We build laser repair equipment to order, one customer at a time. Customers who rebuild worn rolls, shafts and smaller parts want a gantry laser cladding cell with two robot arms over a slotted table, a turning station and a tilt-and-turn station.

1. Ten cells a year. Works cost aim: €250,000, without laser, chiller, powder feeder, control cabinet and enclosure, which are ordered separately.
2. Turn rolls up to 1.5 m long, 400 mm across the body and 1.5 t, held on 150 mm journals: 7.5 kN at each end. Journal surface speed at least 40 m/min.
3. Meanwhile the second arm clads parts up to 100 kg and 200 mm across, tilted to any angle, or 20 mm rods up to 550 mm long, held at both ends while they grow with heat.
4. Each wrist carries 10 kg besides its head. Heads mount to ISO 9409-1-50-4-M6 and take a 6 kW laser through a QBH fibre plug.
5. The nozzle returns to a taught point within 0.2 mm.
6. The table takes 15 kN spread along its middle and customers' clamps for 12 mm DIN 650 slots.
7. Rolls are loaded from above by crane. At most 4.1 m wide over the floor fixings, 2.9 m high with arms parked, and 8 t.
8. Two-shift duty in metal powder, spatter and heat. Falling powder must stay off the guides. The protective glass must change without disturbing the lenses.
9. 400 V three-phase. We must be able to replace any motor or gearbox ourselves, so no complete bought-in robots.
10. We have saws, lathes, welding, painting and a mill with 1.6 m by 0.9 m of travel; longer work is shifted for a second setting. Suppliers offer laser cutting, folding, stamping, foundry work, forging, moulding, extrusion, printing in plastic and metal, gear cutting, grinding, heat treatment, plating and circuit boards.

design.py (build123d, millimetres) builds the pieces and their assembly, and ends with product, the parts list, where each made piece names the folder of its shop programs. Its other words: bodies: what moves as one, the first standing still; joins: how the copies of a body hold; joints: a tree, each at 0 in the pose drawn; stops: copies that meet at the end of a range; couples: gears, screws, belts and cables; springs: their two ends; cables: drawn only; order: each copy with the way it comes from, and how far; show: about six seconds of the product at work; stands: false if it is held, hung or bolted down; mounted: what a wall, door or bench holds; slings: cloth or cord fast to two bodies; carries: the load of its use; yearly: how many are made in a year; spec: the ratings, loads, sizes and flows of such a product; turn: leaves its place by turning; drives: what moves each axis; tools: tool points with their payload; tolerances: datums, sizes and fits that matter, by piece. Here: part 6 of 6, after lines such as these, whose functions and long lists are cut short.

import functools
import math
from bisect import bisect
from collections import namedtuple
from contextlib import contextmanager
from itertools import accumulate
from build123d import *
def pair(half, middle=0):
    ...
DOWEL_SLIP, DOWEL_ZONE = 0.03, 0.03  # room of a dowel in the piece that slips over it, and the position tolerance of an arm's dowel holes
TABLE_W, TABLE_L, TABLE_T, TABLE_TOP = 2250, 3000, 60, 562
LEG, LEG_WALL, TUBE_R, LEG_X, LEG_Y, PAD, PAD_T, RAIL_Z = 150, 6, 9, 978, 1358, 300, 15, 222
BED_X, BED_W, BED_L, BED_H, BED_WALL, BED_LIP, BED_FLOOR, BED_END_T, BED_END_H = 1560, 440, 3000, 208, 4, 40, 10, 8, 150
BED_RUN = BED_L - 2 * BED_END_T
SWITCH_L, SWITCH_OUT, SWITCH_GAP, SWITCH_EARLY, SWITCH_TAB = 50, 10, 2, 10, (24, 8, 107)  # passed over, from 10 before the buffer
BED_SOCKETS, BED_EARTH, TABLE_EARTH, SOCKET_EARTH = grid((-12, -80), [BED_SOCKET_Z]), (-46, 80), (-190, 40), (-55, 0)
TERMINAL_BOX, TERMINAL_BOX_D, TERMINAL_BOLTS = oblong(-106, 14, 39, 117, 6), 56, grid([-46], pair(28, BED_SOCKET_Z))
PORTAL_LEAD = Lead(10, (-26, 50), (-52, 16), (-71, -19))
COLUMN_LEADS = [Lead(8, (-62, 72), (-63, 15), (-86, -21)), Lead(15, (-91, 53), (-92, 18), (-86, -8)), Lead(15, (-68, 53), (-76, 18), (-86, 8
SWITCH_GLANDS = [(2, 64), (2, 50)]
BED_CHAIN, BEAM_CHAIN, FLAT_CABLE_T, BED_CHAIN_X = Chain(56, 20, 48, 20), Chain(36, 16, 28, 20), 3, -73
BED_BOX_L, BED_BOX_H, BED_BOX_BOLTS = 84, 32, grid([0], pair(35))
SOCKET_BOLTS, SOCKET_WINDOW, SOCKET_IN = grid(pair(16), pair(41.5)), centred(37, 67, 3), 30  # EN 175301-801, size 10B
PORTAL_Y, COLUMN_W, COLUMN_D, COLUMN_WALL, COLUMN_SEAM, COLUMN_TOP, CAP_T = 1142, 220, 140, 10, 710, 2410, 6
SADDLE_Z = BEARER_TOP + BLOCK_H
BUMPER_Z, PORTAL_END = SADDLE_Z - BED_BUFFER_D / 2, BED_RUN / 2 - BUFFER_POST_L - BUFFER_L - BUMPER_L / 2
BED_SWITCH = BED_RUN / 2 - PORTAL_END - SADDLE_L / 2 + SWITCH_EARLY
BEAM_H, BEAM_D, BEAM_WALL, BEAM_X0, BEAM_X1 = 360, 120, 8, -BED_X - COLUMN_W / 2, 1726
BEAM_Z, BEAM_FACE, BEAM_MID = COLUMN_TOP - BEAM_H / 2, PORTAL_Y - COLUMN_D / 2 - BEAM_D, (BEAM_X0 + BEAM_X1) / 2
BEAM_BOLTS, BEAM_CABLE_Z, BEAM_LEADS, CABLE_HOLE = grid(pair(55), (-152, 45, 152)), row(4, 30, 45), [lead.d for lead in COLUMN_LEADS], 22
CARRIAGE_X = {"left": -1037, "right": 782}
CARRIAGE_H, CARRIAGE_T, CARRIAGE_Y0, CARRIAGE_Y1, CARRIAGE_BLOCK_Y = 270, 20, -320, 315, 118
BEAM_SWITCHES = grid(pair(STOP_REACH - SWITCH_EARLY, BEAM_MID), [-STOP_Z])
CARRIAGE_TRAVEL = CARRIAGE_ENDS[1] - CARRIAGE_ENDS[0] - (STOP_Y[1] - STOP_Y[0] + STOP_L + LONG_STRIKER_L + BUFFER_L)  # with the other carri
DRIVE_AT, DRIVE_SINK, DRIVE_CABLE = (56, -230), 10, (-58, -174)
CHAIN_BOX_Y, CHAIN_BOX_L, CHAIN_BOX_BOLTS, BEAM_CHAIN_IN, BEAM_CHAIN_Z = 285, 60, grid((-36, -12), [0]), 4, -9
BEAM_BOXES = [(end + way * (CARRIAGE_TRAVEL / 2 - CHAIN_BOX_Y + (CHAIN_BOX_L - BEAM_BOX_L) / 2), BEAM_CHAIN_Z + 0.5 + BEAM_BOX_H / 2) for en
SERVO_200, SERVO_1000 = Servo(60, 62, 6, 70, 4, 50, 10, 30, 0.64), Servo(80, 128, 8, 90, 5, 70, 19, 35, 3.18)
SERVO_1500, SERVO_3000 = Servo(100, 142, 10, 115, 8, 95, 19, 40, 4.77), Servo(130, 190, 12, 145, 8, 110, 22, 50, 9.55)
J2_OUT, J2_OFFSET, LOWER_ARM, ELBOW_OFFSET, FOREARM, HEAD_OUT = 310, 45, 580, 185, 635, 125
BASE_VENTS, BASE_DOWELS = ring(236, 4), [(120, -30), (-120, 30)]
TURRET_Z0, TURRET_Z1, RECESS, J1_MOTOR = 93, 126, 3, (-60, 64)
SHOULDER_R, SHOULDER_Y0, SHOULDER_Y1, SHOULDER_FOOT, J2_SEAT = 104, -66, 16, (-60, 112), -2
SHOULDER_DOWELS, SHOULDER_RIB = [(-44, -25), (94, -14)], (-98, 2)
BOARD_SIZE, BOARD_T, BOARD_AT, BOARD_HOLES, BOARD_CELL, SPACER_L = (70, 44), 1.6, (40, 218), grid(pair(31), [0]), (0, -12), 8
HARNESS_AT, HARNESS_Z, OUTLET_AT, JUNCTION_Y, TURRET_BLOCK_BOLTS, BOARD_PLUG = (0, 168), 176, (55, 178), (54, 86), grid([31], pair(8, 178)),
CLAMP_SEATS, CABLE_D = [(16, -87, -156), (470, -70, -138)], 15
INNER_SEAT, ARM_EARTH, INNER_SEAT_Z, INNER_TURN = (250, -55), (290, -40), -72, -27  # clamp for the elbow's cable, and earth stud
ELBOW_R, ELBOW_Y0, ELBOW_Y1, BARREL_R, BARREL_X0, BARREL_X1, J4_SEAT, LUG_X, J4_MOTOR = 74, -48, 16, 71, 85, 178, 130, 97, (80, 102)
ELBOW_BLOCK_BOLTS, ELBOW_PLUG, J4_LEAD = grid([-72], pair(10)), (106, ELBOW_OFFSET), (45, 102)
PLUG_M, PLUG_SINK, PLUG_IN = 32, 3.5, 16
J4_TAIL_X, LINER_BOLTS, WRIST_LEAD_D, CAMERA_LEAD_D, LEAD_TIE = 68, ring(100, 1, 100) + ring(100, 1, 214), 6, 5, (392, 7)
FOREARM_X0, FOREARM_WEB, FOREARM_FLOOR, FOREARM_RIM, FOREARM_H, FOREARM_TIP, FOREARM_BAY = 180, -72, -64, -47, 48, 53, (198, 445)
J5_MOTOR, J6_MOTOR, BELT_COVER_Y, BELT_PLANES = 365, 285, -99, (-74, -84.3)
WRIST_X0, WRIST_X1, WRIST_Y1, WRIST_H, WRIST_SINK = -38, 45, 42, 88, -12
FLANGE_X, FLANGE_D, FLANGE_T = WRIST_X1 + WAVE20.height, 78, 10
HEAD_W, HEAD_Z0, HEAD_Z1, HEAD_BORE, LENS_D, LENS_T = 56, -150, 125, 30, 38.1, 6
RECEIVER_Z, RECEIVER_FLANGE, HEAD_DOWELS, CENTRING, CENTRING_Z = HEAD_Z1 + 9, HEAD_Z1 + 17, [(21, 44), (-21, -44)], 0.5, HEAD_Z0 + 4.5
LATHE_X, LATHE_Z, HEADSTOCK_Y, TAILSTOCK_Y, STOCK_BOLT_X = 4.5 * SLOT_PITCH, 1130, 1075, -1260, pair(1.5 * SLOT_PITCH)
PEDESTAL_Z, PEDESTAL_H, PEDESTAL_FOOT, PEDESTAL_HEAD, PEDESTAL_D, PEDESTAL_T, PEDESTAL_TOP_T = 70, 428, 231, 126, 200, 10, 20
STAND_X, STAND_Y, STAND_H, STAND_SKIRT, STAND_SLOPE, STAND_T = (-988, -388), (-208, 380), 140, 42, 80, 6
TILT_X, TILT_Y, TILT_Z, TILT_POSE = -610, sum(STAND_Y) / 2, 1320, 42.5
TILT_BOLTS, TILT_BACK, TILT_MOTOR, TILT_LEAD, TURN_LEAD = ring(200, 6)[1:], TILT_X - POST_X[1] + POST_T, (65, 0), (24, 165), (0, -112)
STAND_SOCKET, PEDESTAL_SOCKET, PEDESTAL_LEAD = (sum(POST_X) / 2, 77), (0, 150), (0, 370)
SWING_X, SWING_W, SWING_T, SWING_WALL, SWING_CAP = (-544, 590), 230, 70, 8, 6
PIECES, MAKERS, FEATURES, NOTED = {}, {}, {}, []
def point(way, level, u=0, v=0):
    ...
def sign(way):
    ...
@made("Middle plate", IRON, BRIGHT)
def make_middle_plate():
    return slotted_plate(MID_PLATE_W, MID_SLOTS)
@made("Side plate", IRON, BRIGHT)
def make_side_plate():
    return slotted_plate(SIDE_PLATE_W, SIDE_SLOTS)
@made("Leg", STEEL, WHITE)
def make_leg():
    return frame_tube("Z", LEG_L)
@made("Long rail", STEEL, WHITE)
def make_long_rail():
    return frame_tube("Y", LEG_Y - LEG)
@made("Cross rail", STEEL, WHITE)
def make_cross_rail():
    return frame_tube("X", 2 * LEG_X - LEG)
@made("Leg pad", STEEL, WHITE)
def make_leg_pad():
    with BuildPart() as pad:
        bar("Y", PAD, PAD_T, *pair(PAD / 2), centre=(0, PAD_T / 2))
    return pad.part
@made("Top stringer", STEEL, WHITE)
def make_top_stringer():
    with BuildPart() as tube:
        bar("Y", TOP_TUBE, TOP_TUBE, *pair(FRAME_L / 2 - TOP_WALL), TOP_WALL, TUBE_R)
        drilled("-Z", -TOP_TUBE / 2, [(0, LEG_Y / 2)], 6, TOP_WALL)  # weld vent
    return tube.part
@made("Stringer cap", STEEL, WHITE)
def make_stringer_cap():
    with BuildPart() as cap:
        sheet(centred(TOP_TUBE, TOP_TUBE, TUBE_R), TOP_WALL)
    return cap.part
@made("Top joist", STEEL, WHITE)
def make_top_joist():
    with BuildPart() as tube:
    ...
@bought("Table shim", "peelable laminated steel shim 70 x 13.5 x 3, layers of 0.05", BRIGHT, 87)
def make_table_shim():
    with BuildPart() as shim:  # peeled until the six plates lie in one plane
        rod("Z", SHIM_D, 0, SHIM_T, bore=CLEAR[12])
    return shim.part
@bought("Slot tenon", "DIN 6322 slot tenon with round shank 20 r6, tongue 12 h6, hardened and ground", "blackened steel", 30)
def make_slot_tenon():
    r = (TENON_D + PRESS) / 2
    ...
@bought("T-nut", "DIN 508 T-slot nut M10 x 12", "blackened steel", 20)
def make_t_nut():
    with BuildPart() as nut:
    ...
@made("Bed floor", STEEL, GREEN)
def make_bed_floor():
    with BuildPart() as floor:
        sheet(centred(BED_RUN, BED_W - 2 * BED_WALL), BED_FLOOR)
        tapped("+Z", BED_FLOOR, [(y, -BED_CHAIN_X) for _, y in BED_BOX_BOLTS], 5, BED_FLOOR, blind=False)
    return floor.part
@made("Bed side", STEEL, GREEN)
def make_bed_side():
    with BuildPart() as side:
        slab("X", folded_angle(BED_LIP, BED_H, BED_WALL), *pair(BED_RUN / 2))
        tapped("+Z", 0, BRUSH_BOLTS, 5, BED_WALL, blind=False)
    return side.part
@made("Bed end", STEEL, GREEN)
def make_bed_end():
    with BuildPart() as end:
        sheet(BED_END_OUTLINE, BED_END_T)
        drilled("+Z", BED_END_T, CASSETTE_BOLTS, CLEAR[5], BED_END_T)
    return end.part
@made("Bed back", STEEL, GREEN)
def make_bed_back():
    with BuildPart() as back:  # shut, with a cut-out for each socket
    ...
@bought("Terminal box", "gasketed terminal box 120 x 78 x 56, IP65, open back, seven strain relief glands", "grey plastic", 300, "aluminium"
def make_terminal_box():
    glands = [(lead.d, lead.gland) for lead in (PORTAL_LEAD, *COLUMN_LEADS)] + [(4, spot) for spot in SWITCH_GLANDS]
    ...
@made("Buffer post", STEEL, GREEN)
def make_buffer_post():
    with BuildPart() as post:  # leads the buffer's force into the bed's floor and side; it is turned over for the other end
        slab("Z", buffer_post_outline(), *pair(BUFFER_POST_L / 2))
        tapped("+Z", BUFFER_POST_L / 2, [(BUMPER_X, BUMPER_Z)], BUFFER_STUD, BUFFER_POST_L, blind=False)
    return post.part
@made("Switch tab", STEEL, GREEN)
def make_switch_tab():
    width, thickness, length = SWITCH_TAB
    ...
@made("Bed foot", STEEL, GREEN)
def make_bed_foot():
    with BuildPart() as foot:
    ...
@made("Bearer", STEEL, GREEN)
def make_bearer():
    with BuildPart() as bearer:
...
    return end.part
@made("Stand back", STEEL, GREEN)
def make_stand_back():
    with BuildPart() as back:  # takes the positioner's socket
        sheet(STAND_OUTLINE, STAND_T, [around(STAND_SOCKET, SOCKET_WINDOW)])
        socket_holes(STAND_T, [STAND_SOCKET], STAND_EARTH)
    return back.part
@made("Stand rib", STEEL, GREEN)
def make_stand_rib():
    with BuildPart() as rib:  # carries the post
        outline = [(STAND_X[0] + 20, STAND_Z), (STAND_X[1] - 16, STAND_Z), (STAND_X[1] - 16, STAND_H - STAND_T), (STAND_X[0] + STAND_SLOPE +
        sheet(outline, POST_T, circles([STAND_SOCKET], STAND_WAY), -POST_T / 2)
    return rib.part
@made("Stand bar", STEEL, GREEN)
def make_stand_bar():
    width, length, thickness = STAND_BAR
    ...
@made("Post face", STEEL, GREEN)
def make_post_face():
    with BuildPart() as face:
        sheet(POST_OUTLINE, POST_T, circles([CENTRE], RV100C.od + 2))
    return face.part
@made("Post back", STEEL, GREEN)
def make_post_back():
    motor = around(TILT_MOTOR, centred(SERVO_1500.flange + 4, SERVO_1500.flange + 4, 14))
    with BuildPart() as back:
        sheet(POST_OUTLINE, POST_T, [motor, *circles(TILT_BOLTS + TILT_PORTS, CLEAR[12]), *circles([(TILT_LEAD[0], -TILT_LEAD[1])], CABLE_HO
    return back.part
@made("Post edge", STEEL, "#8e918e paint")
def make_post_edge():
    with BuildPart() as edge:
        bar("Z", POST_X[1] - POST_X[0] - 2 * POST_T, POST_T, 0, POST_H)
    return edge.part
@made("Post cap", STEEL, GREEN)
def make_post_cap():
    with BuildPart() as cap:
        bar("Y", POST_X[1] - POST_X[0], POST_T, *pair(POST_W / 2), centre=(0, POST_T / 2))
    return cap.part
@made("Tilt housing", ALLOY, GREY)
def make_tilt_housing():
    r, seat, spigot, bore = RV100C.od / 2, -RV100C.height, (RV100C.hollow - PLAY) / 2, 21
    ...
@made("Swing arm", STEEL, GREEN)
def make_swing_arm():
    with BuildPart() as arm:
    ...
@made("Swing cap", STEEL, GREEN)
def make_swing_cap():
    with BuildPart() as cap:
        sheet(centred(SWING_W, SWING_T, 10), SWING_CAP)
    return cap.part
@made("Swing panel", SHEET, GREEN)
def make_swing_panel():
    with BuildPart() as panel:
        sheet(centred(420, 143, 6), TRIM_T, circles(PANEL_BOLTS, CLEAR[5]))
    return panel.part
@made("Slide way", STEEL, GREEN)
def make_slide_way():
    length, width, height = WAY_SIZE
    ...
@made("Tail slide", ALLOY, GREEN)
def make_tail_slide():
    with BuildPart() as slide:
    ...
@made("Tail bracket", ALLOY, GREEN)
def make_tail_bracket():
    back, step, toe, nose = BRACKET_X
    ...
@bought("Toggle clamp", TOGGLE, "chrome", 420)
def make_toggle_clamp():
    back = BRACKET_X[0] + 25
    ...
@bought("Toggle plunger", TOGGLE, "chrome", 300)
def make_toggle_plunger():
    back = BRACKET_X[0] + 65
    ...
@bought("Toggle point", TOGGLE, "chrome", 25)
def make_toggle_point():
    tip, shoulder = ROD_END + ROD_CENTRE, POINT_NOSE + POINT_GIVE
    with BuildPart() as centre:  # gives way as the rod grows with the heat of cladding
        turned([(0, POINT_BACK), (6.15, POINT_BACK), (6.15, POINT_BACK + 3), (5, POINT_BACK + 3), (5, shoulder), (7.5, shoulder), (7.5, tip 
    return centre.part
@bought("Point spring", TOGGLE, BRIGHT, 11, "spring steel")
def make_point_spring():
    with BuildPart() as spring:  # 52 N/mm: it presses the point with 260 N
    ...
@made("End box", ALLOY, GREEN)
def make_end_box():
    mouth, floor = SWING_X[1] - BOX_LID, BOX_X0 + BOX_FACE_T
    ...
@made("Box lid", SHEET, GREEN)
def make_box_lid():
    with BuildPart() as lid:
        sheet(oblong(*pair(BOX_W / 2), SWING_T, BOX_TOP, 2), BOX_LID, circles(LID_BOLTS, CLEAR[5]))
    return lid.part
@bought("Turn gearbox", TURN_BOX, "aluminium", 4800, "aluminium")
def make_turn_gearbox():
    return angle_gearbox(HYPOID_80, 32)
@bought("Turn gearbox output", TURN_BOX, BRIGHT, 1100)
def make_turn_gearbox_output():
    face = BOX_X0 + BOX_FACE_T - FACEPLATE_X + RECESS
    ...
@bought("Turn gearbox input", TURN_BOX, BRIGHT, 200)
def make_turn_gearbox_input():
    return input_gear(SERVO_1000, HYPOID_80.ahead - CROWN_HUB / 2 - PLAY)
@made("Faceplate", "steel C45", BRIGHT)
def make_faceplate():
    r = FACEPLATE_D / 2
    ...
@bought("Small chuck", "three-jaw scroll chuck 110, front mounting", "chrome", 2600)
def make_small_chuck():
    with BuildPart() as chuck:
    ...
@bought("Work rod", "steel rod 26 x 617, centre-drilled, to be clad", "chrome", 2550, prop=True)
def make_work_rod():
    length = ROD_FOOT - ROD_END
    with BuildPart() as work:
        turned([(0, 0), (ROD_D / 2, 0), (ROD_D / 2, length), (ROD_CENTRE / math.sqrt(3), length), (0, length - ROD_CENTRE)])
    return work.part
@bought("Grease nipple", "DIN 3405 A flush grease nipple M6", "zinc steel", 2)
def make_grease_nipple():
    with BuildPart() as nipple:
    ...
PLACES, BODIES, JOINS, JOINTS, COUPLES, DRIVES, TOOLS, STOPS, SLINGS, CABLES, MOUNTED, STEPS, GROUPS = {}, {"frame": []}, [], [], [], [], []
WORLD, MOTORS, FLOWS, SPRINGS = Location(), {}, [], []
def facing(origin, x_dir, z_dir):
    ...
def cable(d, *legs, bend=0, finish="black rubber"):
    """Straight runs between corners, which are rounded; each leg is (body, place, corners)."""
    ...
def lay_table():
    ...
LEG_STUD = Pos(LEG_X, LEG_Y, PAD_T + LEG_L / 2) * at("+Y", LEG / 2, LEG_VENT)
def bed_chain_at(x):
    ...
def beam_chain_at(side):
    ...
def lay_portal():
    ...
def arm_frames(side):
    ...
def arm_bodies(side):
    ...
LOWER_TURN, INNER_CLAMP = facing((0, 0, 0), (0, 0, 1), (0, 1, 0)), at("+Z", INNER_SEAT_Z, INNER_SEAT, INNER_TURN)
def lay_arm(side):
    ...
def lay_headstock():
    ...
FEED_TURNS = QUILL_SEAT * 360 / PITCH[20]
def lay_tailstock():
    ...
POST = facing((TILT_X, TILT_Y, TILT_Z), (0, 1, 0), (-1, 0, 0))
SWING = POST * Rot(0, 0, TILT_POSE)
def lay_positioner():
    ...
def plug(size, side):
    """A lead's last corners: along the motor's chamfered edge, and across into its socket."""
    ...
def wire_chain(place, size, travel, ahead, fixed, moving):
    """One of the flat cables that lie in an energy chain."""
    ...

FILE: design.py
def wire_column(side, x):
    bed, foot, way, carriage, (face, turret, *_) = Pos(x, 0, 0), Pos(x, PORTAL_Y, 0), -math.copysign(1, x), side + " carriage", arm_frames(side)
    beam, gland, inside = facing((0, BEAM_FACE, BEAM_Z), (1, 0, 0), (0, -1, 0)), BED_RUN / 2 - TERMINAL_BOX_D, -BEAM_D / 2
    for lead in (PORTAL_LEAD, *COLUMN_LEADS):
        (across, high), (lane, low) = lead.gland, lead.lane
        cable(lead.d, ("frame", bed, [(across, gland, high), (across, gland - 50, high), (lane, gland - 200, low), (lane, BED_BOX_L / 2, low)]))
    wire_chain(bed_chain_at(x), BED_CHAIN, 2 * PORTAL_END, -PORTAL_Y, "frame", "portal")
    wire_chain(beam_chain_at(side), BEAM_CHAIN, CARRIAGE_TRAVEL, CHAIN_AHEAD[side], "portal", carriage)
    cable(PORTAL_LEAD.d, ("portal", foot, [(*PORTAL_LEAD.rise, SADDLE_Z), (*PORTAL_LEAD.rise, 295)]), ("portal", MOTORS[side + " portal"], [(-41, 41, -70), *plug(SERVO_1500, 1)]))
    (box_x, box_z), (switch, low), tail = BEAM_BOXES[way < 0], BEAM_SWITCHES[way < 0], SWITCH_OUT - SWITCH_L
    ends = [(box_x - way * 14, box_z - 7, 0), (box_x + way * 3, box_z - 6, 0), (box_x, box_z + 11, 0), (switch, low, tail)]
    for k, (lead, z, (u, v, w), depth) in enumerate(zip(COLUMN_LEADS, BEAM_CABLE_Z, ends, (inside + 25, inside, inside, inside - 25))):  # up the column, and along inside the beam
        y = 18 * k - 30
        cable(lead.d, ("portal", foot, [(*lead.rise, SADDLE_Z), (*lead.rise, COLUMN_SEAM), (0, y, COLUMN_SEAM + 320), (0, y, BEAM_Z + z)]),
              ("portal", beam, [(x, z, depth), (x + way * 100, z, depth), (u - way * 100, v, depth), (u, v, depth), (u, v, w)] if w == 0 else [(x, z, depth), (u, v, depth), (u, v, w)]))
    mouth, behind = -way * (CHAIN_BOX_Y - CHAIN_BOX_L / 2), -CARRIAGE_T - CHAIN_BOX_T / 2
    cable(8, (carriage, face, [(DRIVE_CABLE[0], mouth, behind - 3), (*DRIVE_CABLE, behind - 3), (*DRIVE_CABLE, 63)]), (carriage, MOTORS[carriage], plug(SERVO_1000, -1)))
    for across, lane in ((0, 7.6), (-15.5, -7.6)):  # the arm's power and signal harnesses
        cable(CABLE_D, (carriage, face, [(across, mouth, behind), (across, 0, behind), (across, 0, 25)]),
              (side + " turret", turret, [(lane, -12, 115), (lane + 2, -12, HARNESS_Z), (lane + 2, JUNCTION_Y[0], HARNESS_Z)]), bend=3 * CABLE_D)
    along, under, ((near, high), (far, low)) = BED_RUN / 2 - BED_SWITCH, SADDLE_Z - SWITCH_GAP - SWITCH_L, SWITCH_GLANDS
    cable(4, ("frame", bed, [(near, gland, high), (0, along, high), (0, along, under)]))
    cable(4, ("frame", bed, [(far, gland, low), (far, gland - 40, low), (0, gland - 160, 13), (0, -along, 13), (0, -along, under)]))


def wire_arm(side):
    (_, f1, f2, f3, f4, f5, f6), (_, turret, lower, elbow, forearm, wrist, head) = arm_frames(side), arm_bodies(side)
    link, barrel, (out_x, out_z), top = f2 * LOWER_TURN, f3 * Pos(0, 0, ELBOW_OFFSET), OUTLET_AT, OUTLET_AT[1] + 14
    cable(8, (turret, f1, [(24, 60, top), (24, 60, 243), (J1_MOTOR[0] + SERVO_1000.flange / 2 - 1, 60, 243)]))
    cable(10, (turret, f1, [(54, 72, top), (54, 72, top + 18), (86, 85, 269)]), (turret, MOTORS[side + " J2"], plug(SERVO_1500, -1)))
    x, z = BOARD_AT[0] + BOARD_PLUG[0], BOARD_AT[1] - BOARD_PLUG[1]
    cable(4, (turret, f1, [(x, 60, top), (x, 60, z), (x, SHOULDER_Y1 + SPACER_L + BOARD_T, z)]))
    eyes = [(x + along, y + CLAMP_EYE[0] * (1 if x > 100 else -1), z - CLAMP_EYE[1]) for x, y, z in CLAMP_SEATS for along in (-45, -8, 8, 45)]
    cable(CABLE_D, (turret, f1, [(0, 75, top), (-2, 75, 266), (-55, 75, 335), (-80, 5, 322), (-90, -30, 218), (-128, -85, 202), (-108, -143, 173), (-32, -180, 148),
                                 (55, -178, 143), (140, -160, 145), (125, -165, 215)]),
          (lower, link, [(-135, 28, -165), (-92, -62, -167), *eyes, (550, -58, -150), (580, -5, -158)]),
          (elbow, f3, [(72, -142, 20), (104, -116, 100), (106, -100, 165), (ELBOW_PLUG[0], PLUG_SINK - 4.5 - BARREL_R, ELBOW_OFFSET)]), bend=150)
    cable(CABLE_D, (turret, f1, [(out_x, JUNCTION_Y[0], out_z), (out_x, 6, out_z), (out_x, -42, out_z), (104, -42, out_z), (175, -42, out_z),
                                 (180, 128, out_z), (185, 128, 295)]),  # this bight pays out as J2 turns back
          (lower, link, [(45, 130, -58)]), (lower, link * INNER_CLAMP, [(along, *CLAMP_EYE) for along in (-60, -8, 8, 80)]),
          (lower, link, [(550, -90, -55), (410, 105, -70), (485, 40, 90)]),  # this bight pays out as J3 turns either way
          (elbow, f3, [(-57, ELBOW_Y1 + 10, -140), (-57, ELBOW_Y1 + 10, -48), (-57, ELBOW_Y1 + 10, -18)]), bend=150)
    cable(8, (elbow, f3, [(-62, ELBOW_Y1 + 18, 2), (-33, 56, 33)]), (elbow, MOTORS[side + " J3"], plug(SERVO_1000, 1)))
    cable(4, (lower, link * INNER_CLAMP, [(12, CLAMP_EYE[0], CLAMP_EYE[1] + CABLE_D / 2), (16, CLAMP_EYE[0], 34)]),
          (lower, link, [(*ARM_EARTH, INNER_SEAT_Z + 34), (*ARM_EARTH, INNER_SEAT_Z + EARTH_OUT)]), finish=EARTH_LEAD)
    x, y = ELBOW_PLUG[0], PLUG_SINK + PLUG_IN - BARREL_R
    cable(WRIST_LEAD_D, (elbow, barrel, [(x + 9, y, -6), (x + 9, -33, -9), (104, -20, -28), (81, -4, -34), (81, 6, -58)]),
          (elbow, f3, [(74, J4_LEAD[0] + 2, J4_LEAD[1] - 1), (140, J4_LEAD[0] + 1, J4_LEAD[1]), (153, J4_MOTOR[0] - 29, J4_MOTOR[1])]))

    def hollow(z):
        """From the plug, round the liner's rim, and forward through its tube."""
        return elbow, barrel, [(x, y, z), (x, -36, z), (57.5, -36, z), (57.5, 0, z), (100, 0, z)]

    socket = lambda motor: (motor - SERVO_200.flange / 2 + 1, FOREARM_FLOOR + SERVO_200.length - 6, 0)
    cable(WRIST_LEAD_D, hollow(-7), (forearm, f4, [(170, -5, -4), (215, -7, -4), (250, -8, -35), (320, -8, -35), socket(J5_MOTOR)]))
    cable(WRIST_LEAD_D, hollow(7), (forearm, f4, [(170, -5, 4), (215, -7, 4), socket(J6_MOTOR)]))
    groove, flank, (_, tie) = HEAD_OUT - HEAD_W / 2 - 3.5, HEAD_W / 2 + 13, LEAD_TIE
    loop = [(540, tie, 0), (540, -38, 2), (490, -38, 5), (490, tie, 7), (550, tie, 6)]  # 140 of slack for J5
    cable(CAMERA_LEAD_D, hollow(0), (forearm, f4, [(170, 4, 0), (200, tie, 0), *loop]), (wrist, f5, [(WRIST_X0 - 18, 0, 0)]),
          (head, f6, [(FLANGE_X - 20, 0, 0), (groove, -5, 0), (groove, flank, 0), (HEAD_OUT + 50, flank, 10), (HEAD_OUT + 50, 25, 10)]), bend=20)


def wire_stations():
    (_, _, high), (across, low), behind = LEG_STUD.position, TABLE_EARTH, BED_L / 2 + 50
    cable(6, ("frame", LEG_STUD, [(0, 0, EARTH_OUT)]), ("frame", WORLD, [(LEG_X, behind, high), (LEG_X, behind, low), (BED_X + across, behind, low), (BED_X + across, BED_L / 2 + EARTH_OUT, low)]),
          finish=EARTH_LEAD)
    (x, low), (_, high), inside = PEDESTAL_SOCKET, PEDESTAL_LEAD, PEDESTAL_D / 2 - SOCKET_IN
    cable(CABLE_D, ("frame", Pos(LATHE_X, HEADSTOCK_Y, TABLE_TOP + PEDESTAL_Z), [(x, inside, low), (x, 25, low), (x, 25, high), (x, 290, high)]),
          ("frame", MOTORS["spindle"], [(-53, -53, -90), *plug(SERVO_3000, -1)]))
    socket, floor = STAND_Y[1] - SOCKET_IN - TILT_Y, TILT_Z - TABLE_TOP - STAND_SOCKET[1]
    (across, below), (_, deep) = TILT_LEAD, TURN_LEAD
    cable(10, ("frame", POST, [(socket, floor, -92), (0, floor, -92), (0, floor - 120, -92), (across, below + 120, -92), (across, below, -92), (across, below, -195)]),
          ("frame", MOTORS["tilt"], [(-41, 41, -80), *plug(SERVO_1500, 1)]))
    cable(8, ("frame", POST, [(socket, floor, deep), (0, floor, deep), (0, 0, deep)]), ("swing arm", SWING, [(0, 0, SWING_T / 2), (130, -33, SWING_T / 2)]),  # twists in the hollow reducer
          ("swing arm", MOTORS["turn"], plug(SERVO_1000, 1)[1:]), bend=24)


lay_table()
lay_headstock()
lay_tailstock()
lay_positioner()
wire_stations()
lay_portal()
for arm_side, column_x in zip(CARRIAGE_X, pair(BED_X)):
    lay_arm(arm_side)
    wire_column(arm_side, column_x)

def copies(name):
    return [place * MAKERS[name]() for place in PLACES[name]]


def reach(side, carriage, *angles):
    return {side + " carriage": carriage, **{f"{side} J{k + 1}": angle for k, angle in enumerate(angles)}}


if __name__ == "__main__":
    assembly = Compound(children=[
        *copies("Leg pad"),  # Leg pad
        *copies("Leg"),  # Leg
        *copies("Long rail"),  # Long rail
        *copies("Cross rail"),  # Cross rail
        *copies("Top stringer"),  # Top stringer
        *copies("Stringer cap"),  # Stringer cap
        *copies("Top joist"),  # Top joist
        *copies("Dowel 10x24"),  # Dowel 10x24
        *copies("Table shim"),  # Table shim
        *copies("Side plate"),  # Side plate
        *copies("Cap screw M12x30"),  # Cap screw M12x30
        *copies("Middle plate"),  # Middle plate
        *copies("Earth stud"),  # Earth stud
        *copies("T-nut"),  # T-nut
        *copies("Skid pad"),  # Skid pad
        *copies("Skid"),  # Skid
        *copies("Slot tenon"),  # Slot tenon
        *copies("Pedestal face"),  # Pedestal face
        *copies("Pedestal back"),  # Pedestal back
        *copies("Pedestal flank"),  # Pedestal flank
        *copies("Pedestal top"),  # Pedestal top
        *copies("Spindle housing"),  # Spindle housing
        *copies("Bearing cup"),  # Bearing cup
        *copies("Bearing cone"),  # Bearing cone
        *copies("Spindle seal"),  # Spindle seal
        *copies("Grease nipple"),  # Grease nipple
        *copies("Cap screw M12x35"),  # Cap screw M12x35
        *copies("Supply socket"),  # Supply socket
        *copies("Cap screw M4x10"),  # Cap screw M4x10
        *copies("Grommet 15"),  # Grommet 15
        *copies("Spindle"),  # Spindle
        *copies("Locknut"),  # Locknut
        *copies("Spindle key"),  # Spindle key
        *copies("Spindle gearbox"),  # Spindle gearbox
        *copies("Spindle gearbox output"),  # Spindle gearbox output
        *copies("Cap screw M10x30"),  # Cap screw M10x30
        *copies("Spindle servo"),  # Spindle servo
        *copies("Spindle servo rotor"),  # Spindle servo rotor
        *copies("Spindle gearbox input"),  # Spindle gearbox input
        *copies("Set screw M4x4"),  # Set screw M4x4
        *copies("Cap screw M8x20"),  # Cap screw M8x20
        *copies("Chuck"),  # Chuck
        *copies("Chuck jaw"),  # Chuck jaw
        *copies("Cap screw M16x150"),  # Cap screw M16x150
        *copies("Work shaft"),  # Work shaft
        *copies("Tail deck"),  # Tail deck
        *copies("Tail runner"),  # Tail runner
        *copies("Tail apron"),  # Tail apron
        *copies("Quill housing"),  # Quill housing
        *copies("Quill sleeve"),  # Quill sleeve
        *copies("Quill"),  # Quill
        *copies("Feed nut"),  # Feed nut
        *copies("Live centre"),  # Live centre
        *copies("Set screw M8x16"),  # Set screw M8x16
        *copies("Set screw M8x8"),  # Set screw M8x8
        *copies("Feed screw"),  # Feed screw
        *copies("Tail cap"),  # Tail cap
        *copies("Cap screw M8x180"),  # Cap screw M8x180
        *copies("Thrust collar"),  # Thrust collar
        *copies("Set screw M6x6"),  # Set screw M6x6
        *copies("Clamp lever"),  # Clamp lever
        *copies("Cap screw M10x40"),  # Cap screw M10x40
        *copies("Stand hood"),  # Stand hood
        *copies("Stand rib"),  # Stand rib
        *copies("Stand end"),  # Stand end
        *copies("Stand back"),  # Stand back
        *copies("Stand bar"),  # Stand bar
        *copies("Post edge"),  # Post edge
        *copies("Post face"),  # Post face
        *copies("Post back"),  # Post back
        *copies("Post cap"),  # Post cap
        *copies("Tilt housing"),  # Tilt housing
        *copies("Grommet 10"),  # Grommet 10
        *copies("O-ring 38x2"),  # O-ring 38x2
        *copies("Tilt reducer case"),  # Tilt reducer case
        *copies("Tilt reducer output"),  # Tilt reducer output
        *copies("Cap screw M10x45"),  # Cap screw M10x45
        *copies("O-ring 50x2.5"),  # O-ring 50x2.5
        *copies("Large servo"),  # Large servo
        *copies("Large servo rotor"),  # Large servo rotor
        *copies("Tilt reducer input"),  # Tilt reducer input
        *copies("Swing arm"),  # Swing arm
        *copies("Swing cap"),  # Swing cap
        *copies("Slide way"),  # Slide way
        *copies("Grommet 8"),  # Grommet 8
        *copies("Cap screw M12x25"),  # Cap screw M12x25
        *copies("Swing panel"),  # Swing panel
        *copies("Button screw M5x10"),  # Button screw M5x10
        *copies("Turn gearbox"),  # Turn gearbox
        *copies("Turn gearbox output"),  # Turn gearbox output
        *copies("Small servo"),  # Small servo
        *copies("Small servo rotor"),  # Small servo rotor
        *copies("Turn gearbox input"),  # Turn gearbox input
        *copies("Cap screw M5x16"),  # Cap screw M5x16
        *copies("End box"),  # End box
        *copies("Cap screw M6x20"),  # Cap screw M6x20
        *copies("Box lid"),  # Box lid
        *copies("Faceplate"),  # Faceplate
        *copies("Small chuck"),  # Small chuck
        *copies("Cap screw M6x40"),  # Cap screw M6x40
        *copies("Work rod"),  # Work rod
        *copies("Tail bracket"),  # Tail bracket
        *copies("Toggle clamp"),  # Toggle clamp
        *copies("Toggle plunger"),  # Toggle plunger
        *copies("Toggle point"),  # Toggle point
        *copies("Point spring"),  # Point spring
        *copies("Cap screw M5x12"),  # Cap screw M5x12
        *copies("Tail slide"),  # Tail slide
        *copies("Cap screw M8x25"),  # Cap screw M8x25
        *copies("Cap screw M10x35"),  # Cap screw M10x35
        *copies("Bed floor"),  # Bed floor
        *copies("Bearer"),  # Bearer
        *copies("Bed side"),  # Bed side
        *copies("Bed foot"),  # Bed foot
        *copies("Bed end"),  # Bed end
        *copies("Switch tab"),  # Switch tab
        *copies("Buffer post"),  # Buffer post
        *copies("Bed back"),  # Bed back
        *copies("Set screw M10x12"),  # Set screw M10x12
        *copies("Guide rail"),  # Guide rail
        *copies("Guide block"),  # Guide block
        *copies("Cap screw M8x30"),  # Cap screw M8x30
        *copies("Bed rack"),  # Bed rack
        *copies("Cap screw M8x40"),  # Cap screw M8x40
        *copies("Terminal box"),  # Terminal box
        *copies("Bed buffer"),  # Bed buffer
        *copies("Limit switch"),  # Limit switch
        *copies("Bed plug box"),  # Bed plug box
        *copies("Bed chain"),  # Bed chain
        *copies("Saddle plug box"),  # Saddle plug box
        *copies("Saddle"),  # Saddle
        *copies("Bumper"),  # Bumper
        *copies("Portal gearbox"),  # Portal gearbox
        *copies("Portal gearbox output"),  # Portal gearbox output
        *copies("Portal pinion"),  # Portal pinion
        *copies("Portal gearbox input"),  # Portal gearbox input
        *copies("Cap screw M5x35"),  # Cap screw M5x35
        *copies("Column shoe"),  # Column shoe
        *copies("Column foot"),  # Column foot
        *copies("Column"),  # Column
        *copies("Gusset"),  # Gusset
        *copies("Column cap"),  # Column cap
        *copies("Cap screw M16x50"),  # Cap screw M16x50
        *copies("Column hatch"),  # Column hatch
        *copies("Front band"),  # Front band
        *copies("Cover cassette"),  # Cover cassette
        *copies("Button screw M5x16"),  # Button screw M5x16
        *copies("Cap screw M6x16"),  # Cap screw M6x16
        *copies("Rear band"),  # Rear band
        *copies("Brush strip"),  # Brush strip
        *copies("Beam"),  # Beam
        *copies("Beam strip"),  # Beam strip
        *copies("Rack strip"),  # Rack strip
        *copies("End bar"),  # End bar
        *copies("Cap screw M10x20"),  # Cap screw M10x20
        *copies("Grommet 4"),  # Grommet 4
        *copies("Striker"),  # Striker
        *copies("Cap screw M8x45"),  # Cap screw M8x45
        *copies("Beam rack"),  # Beam rack
        *copies("Cap screw M8x35"),  # Cap screw M8x35
        *copies("Beam plug box"),  # Beam plug box
        *copies("Left beam chain"),  # Left beam chain
        *copies("Carriage plug box"),  # Carriage plug box
        *copies("Carriage"),  # Carriage
        *copies("Stop block"),  # Stop block
        *copies("Cap screw M6x25"),  # Cap screw M6x25
        *copies("Buffer"),  # Buffer
        *copies("Cap screw M5x25"),  # Cap screw M5x25
        *copies("Carriage gearbox"),  # Carriage gearbox
        *copies("Carriage gearbox output"),  # Carriage gearbox output
        *copies("Carriage pinion"),  # Carriage pinion
        *copies("Carriage gearbox input"),  # Carriage gearbox input
        *copies("Set screw M6x35"),  # Set screw M6x35
        *copies("Drive cover"),  # Drive cover
        *copies("Right beam chain"),  # Right beam chain
        *copies("Long striker"),  # Long striker
        *copies("Pale drive cover"),  # Pale drive cover
        *copies("Left bellows"),  # Left bellows
        *copies("Middle bellows"),  # Middle bellows
        *copies("Right bellows"),  # Right bellows
        *copies("Beam trim"),  # Beam trim
        *copies("Beam end plate"),  # Beam end plate
        *copies("Turret plate"),  # Turret plate
        *copies("Shoulder"),  # Shoulder
        *copies("Cap screw M12x40"),  # Cap screw M12x40
        *copies("J1 stop"),  # J1 stop
        *copies("J1 reducer case"),  # J1 reducer case
        *copies("J1 reducer output"),  # J1 reducer output
        *copies("Arm base"),  # Arm base
        *copies("Dowel 16x65"),  # Dowel 16x65
        *copies("Hose guide"),  # Hose guide
        *copies("Guide tube"),  # Guide tube
        *copies("J1 reducer input"),  # J1 reducer input
        *copies("J1 motor cap"),  # J1 motor cap
        *copies("Cable guard"),  # Cable guard
        *copies("Cap screw M16x35"),  # Cap screw M16x35
        *copies("O-ring 146x2"),  # O-ring 146x2
        *copies("J2 reducer case"),  # J2 reducer case
        *copies("J2 reducer output"),  # J2 reducer output
        *copies("J2 reducer input"),  # J2 reducer input
        *copies("Board spacer"),  # Board spacer
        *copies("Encoder board"),  # Encoder board
        *copies("Cap screw M3x16"),  # Cap screw M3x16
        *copies("Turret junction"),  # Turret junction
        *copies("Cap screw M4x16"),  # Cap screw M4x16
        *copies("Turret hood"),  # Turret hood
        *copies("Lower arm"),  # Lower arm
        *copies("Elbow"),  # Elbow
        *copies("O-ring 106x2"),  # O-ring 106x2
        *copies("J3 reducer case"),  # J3 reducer case
        *copies("J3 reducer output"),  # J3 reducer output
        *copies("Cap screw M5x30"),  # Cap screw M5x30
        *copies("Dust seal"),  # Dust seal
        *copies("J3 reducer input"),  # J3 reducer input
        *copies("J3 motor cover"),  # J3 motor cover
        *copies("Elbow junction"),  # Elbow junction
        *copies("Elbow plug"),  # Elbow plug
        *copies("Junction cover"),  # Junction cover
        *copies("J4 reducer case"),  # J4 reducer case
        *copies("J4 reducer output"),  # J4 reducer output
        *copies("J4 reducer input"),  # J4 reducer input
        *copies("Cap screw M4x20"),  # Cap screw M4x20
        *copies("Wrist servo"),  # Wrist servo
        *copies("Wrist servo rotor"),  # Wrist servo rotor
        *copies("Nut bar"),  # Nut bar
        *copies("Cap screw M4x25"),  # Cap screw M4x25
        *copies("J4 motor can"),  # J4 motor can
        *copies("Cap screw M4x12"),  # Cap screw M4x12
        *copies("Small pulley"),  # Small pulley
        *copies("J4 pulley"),  # J4 pulley
        *copies("J4 belt"),  # J4 belt
        *copies("J4 liner"),  # J4 liner
        *copies("Elbow cover"),  # Elbow cover
        *copies("Hose funnel"),  # Hose funnel
        *copies("J3 hub ring"),  # J3 hub ring
        *copies("Elbow cap"),  # Elbow cap
        *copies("Forearm"),  # Forearm
        *copies("Wrist reducer case"),  # Wrist reducer case
        *copies("Wrist reducer output"),  # Wrist reducer output
        *copies("Wrist reducer input"),  # Wrist reducer input
        *copies("Cross shaft"),  # Cross shaft
        *copies("Ball bearing inner"),  # Ball bearing inner
        *copies("Ball bearing outer"),  # Ball bearing outer
        *copies("Mitre pinion"),  # Mitre pinion
        *copies("J5 pulley"),  # J5 pulley
        *copies("J5 belt"),  # J5 belt
        *copies("J6 pulley"),  # J6 pulley
        *copies("J6 belt"),  # J6 belt
        *copies("Belt cover"),  # Belt cover
        *copies("Cap screw M4x30"),  # Cap screw M4x30
        *copies("Forearm lid"),  # Forearm lid
        *copies("Wrist"),  # Wrist
        *copies("Mitre wheel"),  # Mitre wheel
        *copies("Wrist liner"),  # Wrist liner
        *copies("Tool flange"),  # Tool flange
        *copies("Dowel"),  # Dowel
        *copies("Head bracket"),  # Head bracket
        *copies("Cap screw M6x12"),  # Cap screw M6x12
        *copies("Head body"),  # Head body
        *copies("Focus lens"),  # Focus lens
        *copies("Lens spacer"),  # Lens spacer
        *copies("Collimating lens"),  # Collimating lens
        *copies("Lens O-ring"),  # Lens O-ring
        *copies("Collimator"),  # Collimator
        *copies("Fibre receiver"),  # Fibre receiver
        *copies("Fibre plug"),  # Fibre plug
        *copies("Cap screw M3x25"),  # Cap screw M3x25
        *copies("Window drawer"),  # Window drawer
        *copies("Cover glass"),  # Cover glass
        *copies("Glass seal"),  # Glass seal
        *copies("Drawer knob"),  # Drawer knob
        *copies("Pool camera"),  # Pool camera
        *copies("Nozzle jacket"),  # Nozzle jacket
        *copies("Nozzle"),  # Nozzle
        *copies("Powder tube"),  # Powder tube
        *copies("Washer M3"),  # Washer M3
        *copies("Set screw M4x12"),  # Set screw M4x12
        *copies("Cap screw M5x20"),  # Cap screw M5x20
        *copies("J2 hub ring"),  # J2 hub ring
        *copies("Shoulder cap"),  # Shoulder cap
        *copies("Cable clamp"),  # Cable clamp
    ])

DOWEL_HOLES = {"Carriage": ("+Z", 0, BASE_DOWELS), "Arm base": ("-Z", 0, BASE_DOWELS), "Turret plate": ("+Z", TURRET_Z1, SHOULDER_DOWELS),
               "Shoulder": ("-Z", TURRET_Z1, SHOULDER_DOWELS), "Head bracket": ("+Z", HEAD_BRACKET_T, HEAD_DOWELS), "Head body": ("-X", -HEAD_W / 2, HEAD_DOWELS)}
TOLERANCES = {name: {"features": [{"at": tuple(point(way, level - 3 * sign(way), *spot)), "size": "H7", "position": DOWEL_ZONE} for spot in spots]}
              for name, (way, level, spots) in DOWEL_HOLES.items()}

product = {
    "name": "Gantry dual-arm laser cladding cell",
    "yearly": 10,
    "pieces": PIECES,
    "bodies": BODIES,
    "joins": JOINS,
    "joints": JOINTS,
    "stops": STOPS,
    "couples": COUPLES,
    "drives": DRIVES,
    "tools": TOOLS,
    "slings": SLINGS,
    "springs": SPRINGS,
    "cables": CABLES,
    "tolerances": TOLERANCES,
    "order": STEPS[0],
    "stands": False,
    "mounted": MOUNTED,
    "carries": [{"on": ["Middle plate-1", "Middle plate-2"], "newtons": 15000}],
    "spec": {"grams": 7000000,
             "size": [3670, None, 2600], "volts": 400, "mates": [["Tool flange-1", "PCD 50"], ["Tool flange-2", "PCD 50"]], "flows": FLOWS,
             "loads": [{"on": "Chuck-1", "newtons": 7500}, {"on": "Live centre-1", "newtons": 7500}, {"on": "Faceplate-1", "newtons": 1000}]},
    "show": [
        {"move": {"quill clamp": 90}, "seconds": 0.2},
        {"move": {"feed screw": FEED_TURNS, **reach("left", 0, 10, -28, 26, -10, 12, 25), **reach("right", 0, 0, -8, 12, 20, 10, -15)}, "seconds": 0.9},
        {"move": {"quill clamp": 0, "tilt": -TILT_POSE, **reach("left", 60, 4, -28, 26, 4, 5, 8), **reach("right", -250, 15, -6, 10, 7, 3, 14)}, "seconds": 1.1},
        {"move": {**reach("left", 60, 4.2, -20.2, 22.8, 3.6, 1.5, 8), **reach("right", -250, 14.9, 3.1, 3.4, 7.4, 0.2, 14)}, "seconds": 0.6},
        {"move": {"portal": -440, "spindle": 1440, "turn": 180}, "seconds": 2.8, "steady": True},
        {"move": {**reach("left", -100, 0, -32, 34, -15, 14, 40), **reach("right", 0, -8, -12, 16, 25, 12, -25)}, "seconds": 1},
    ],
}
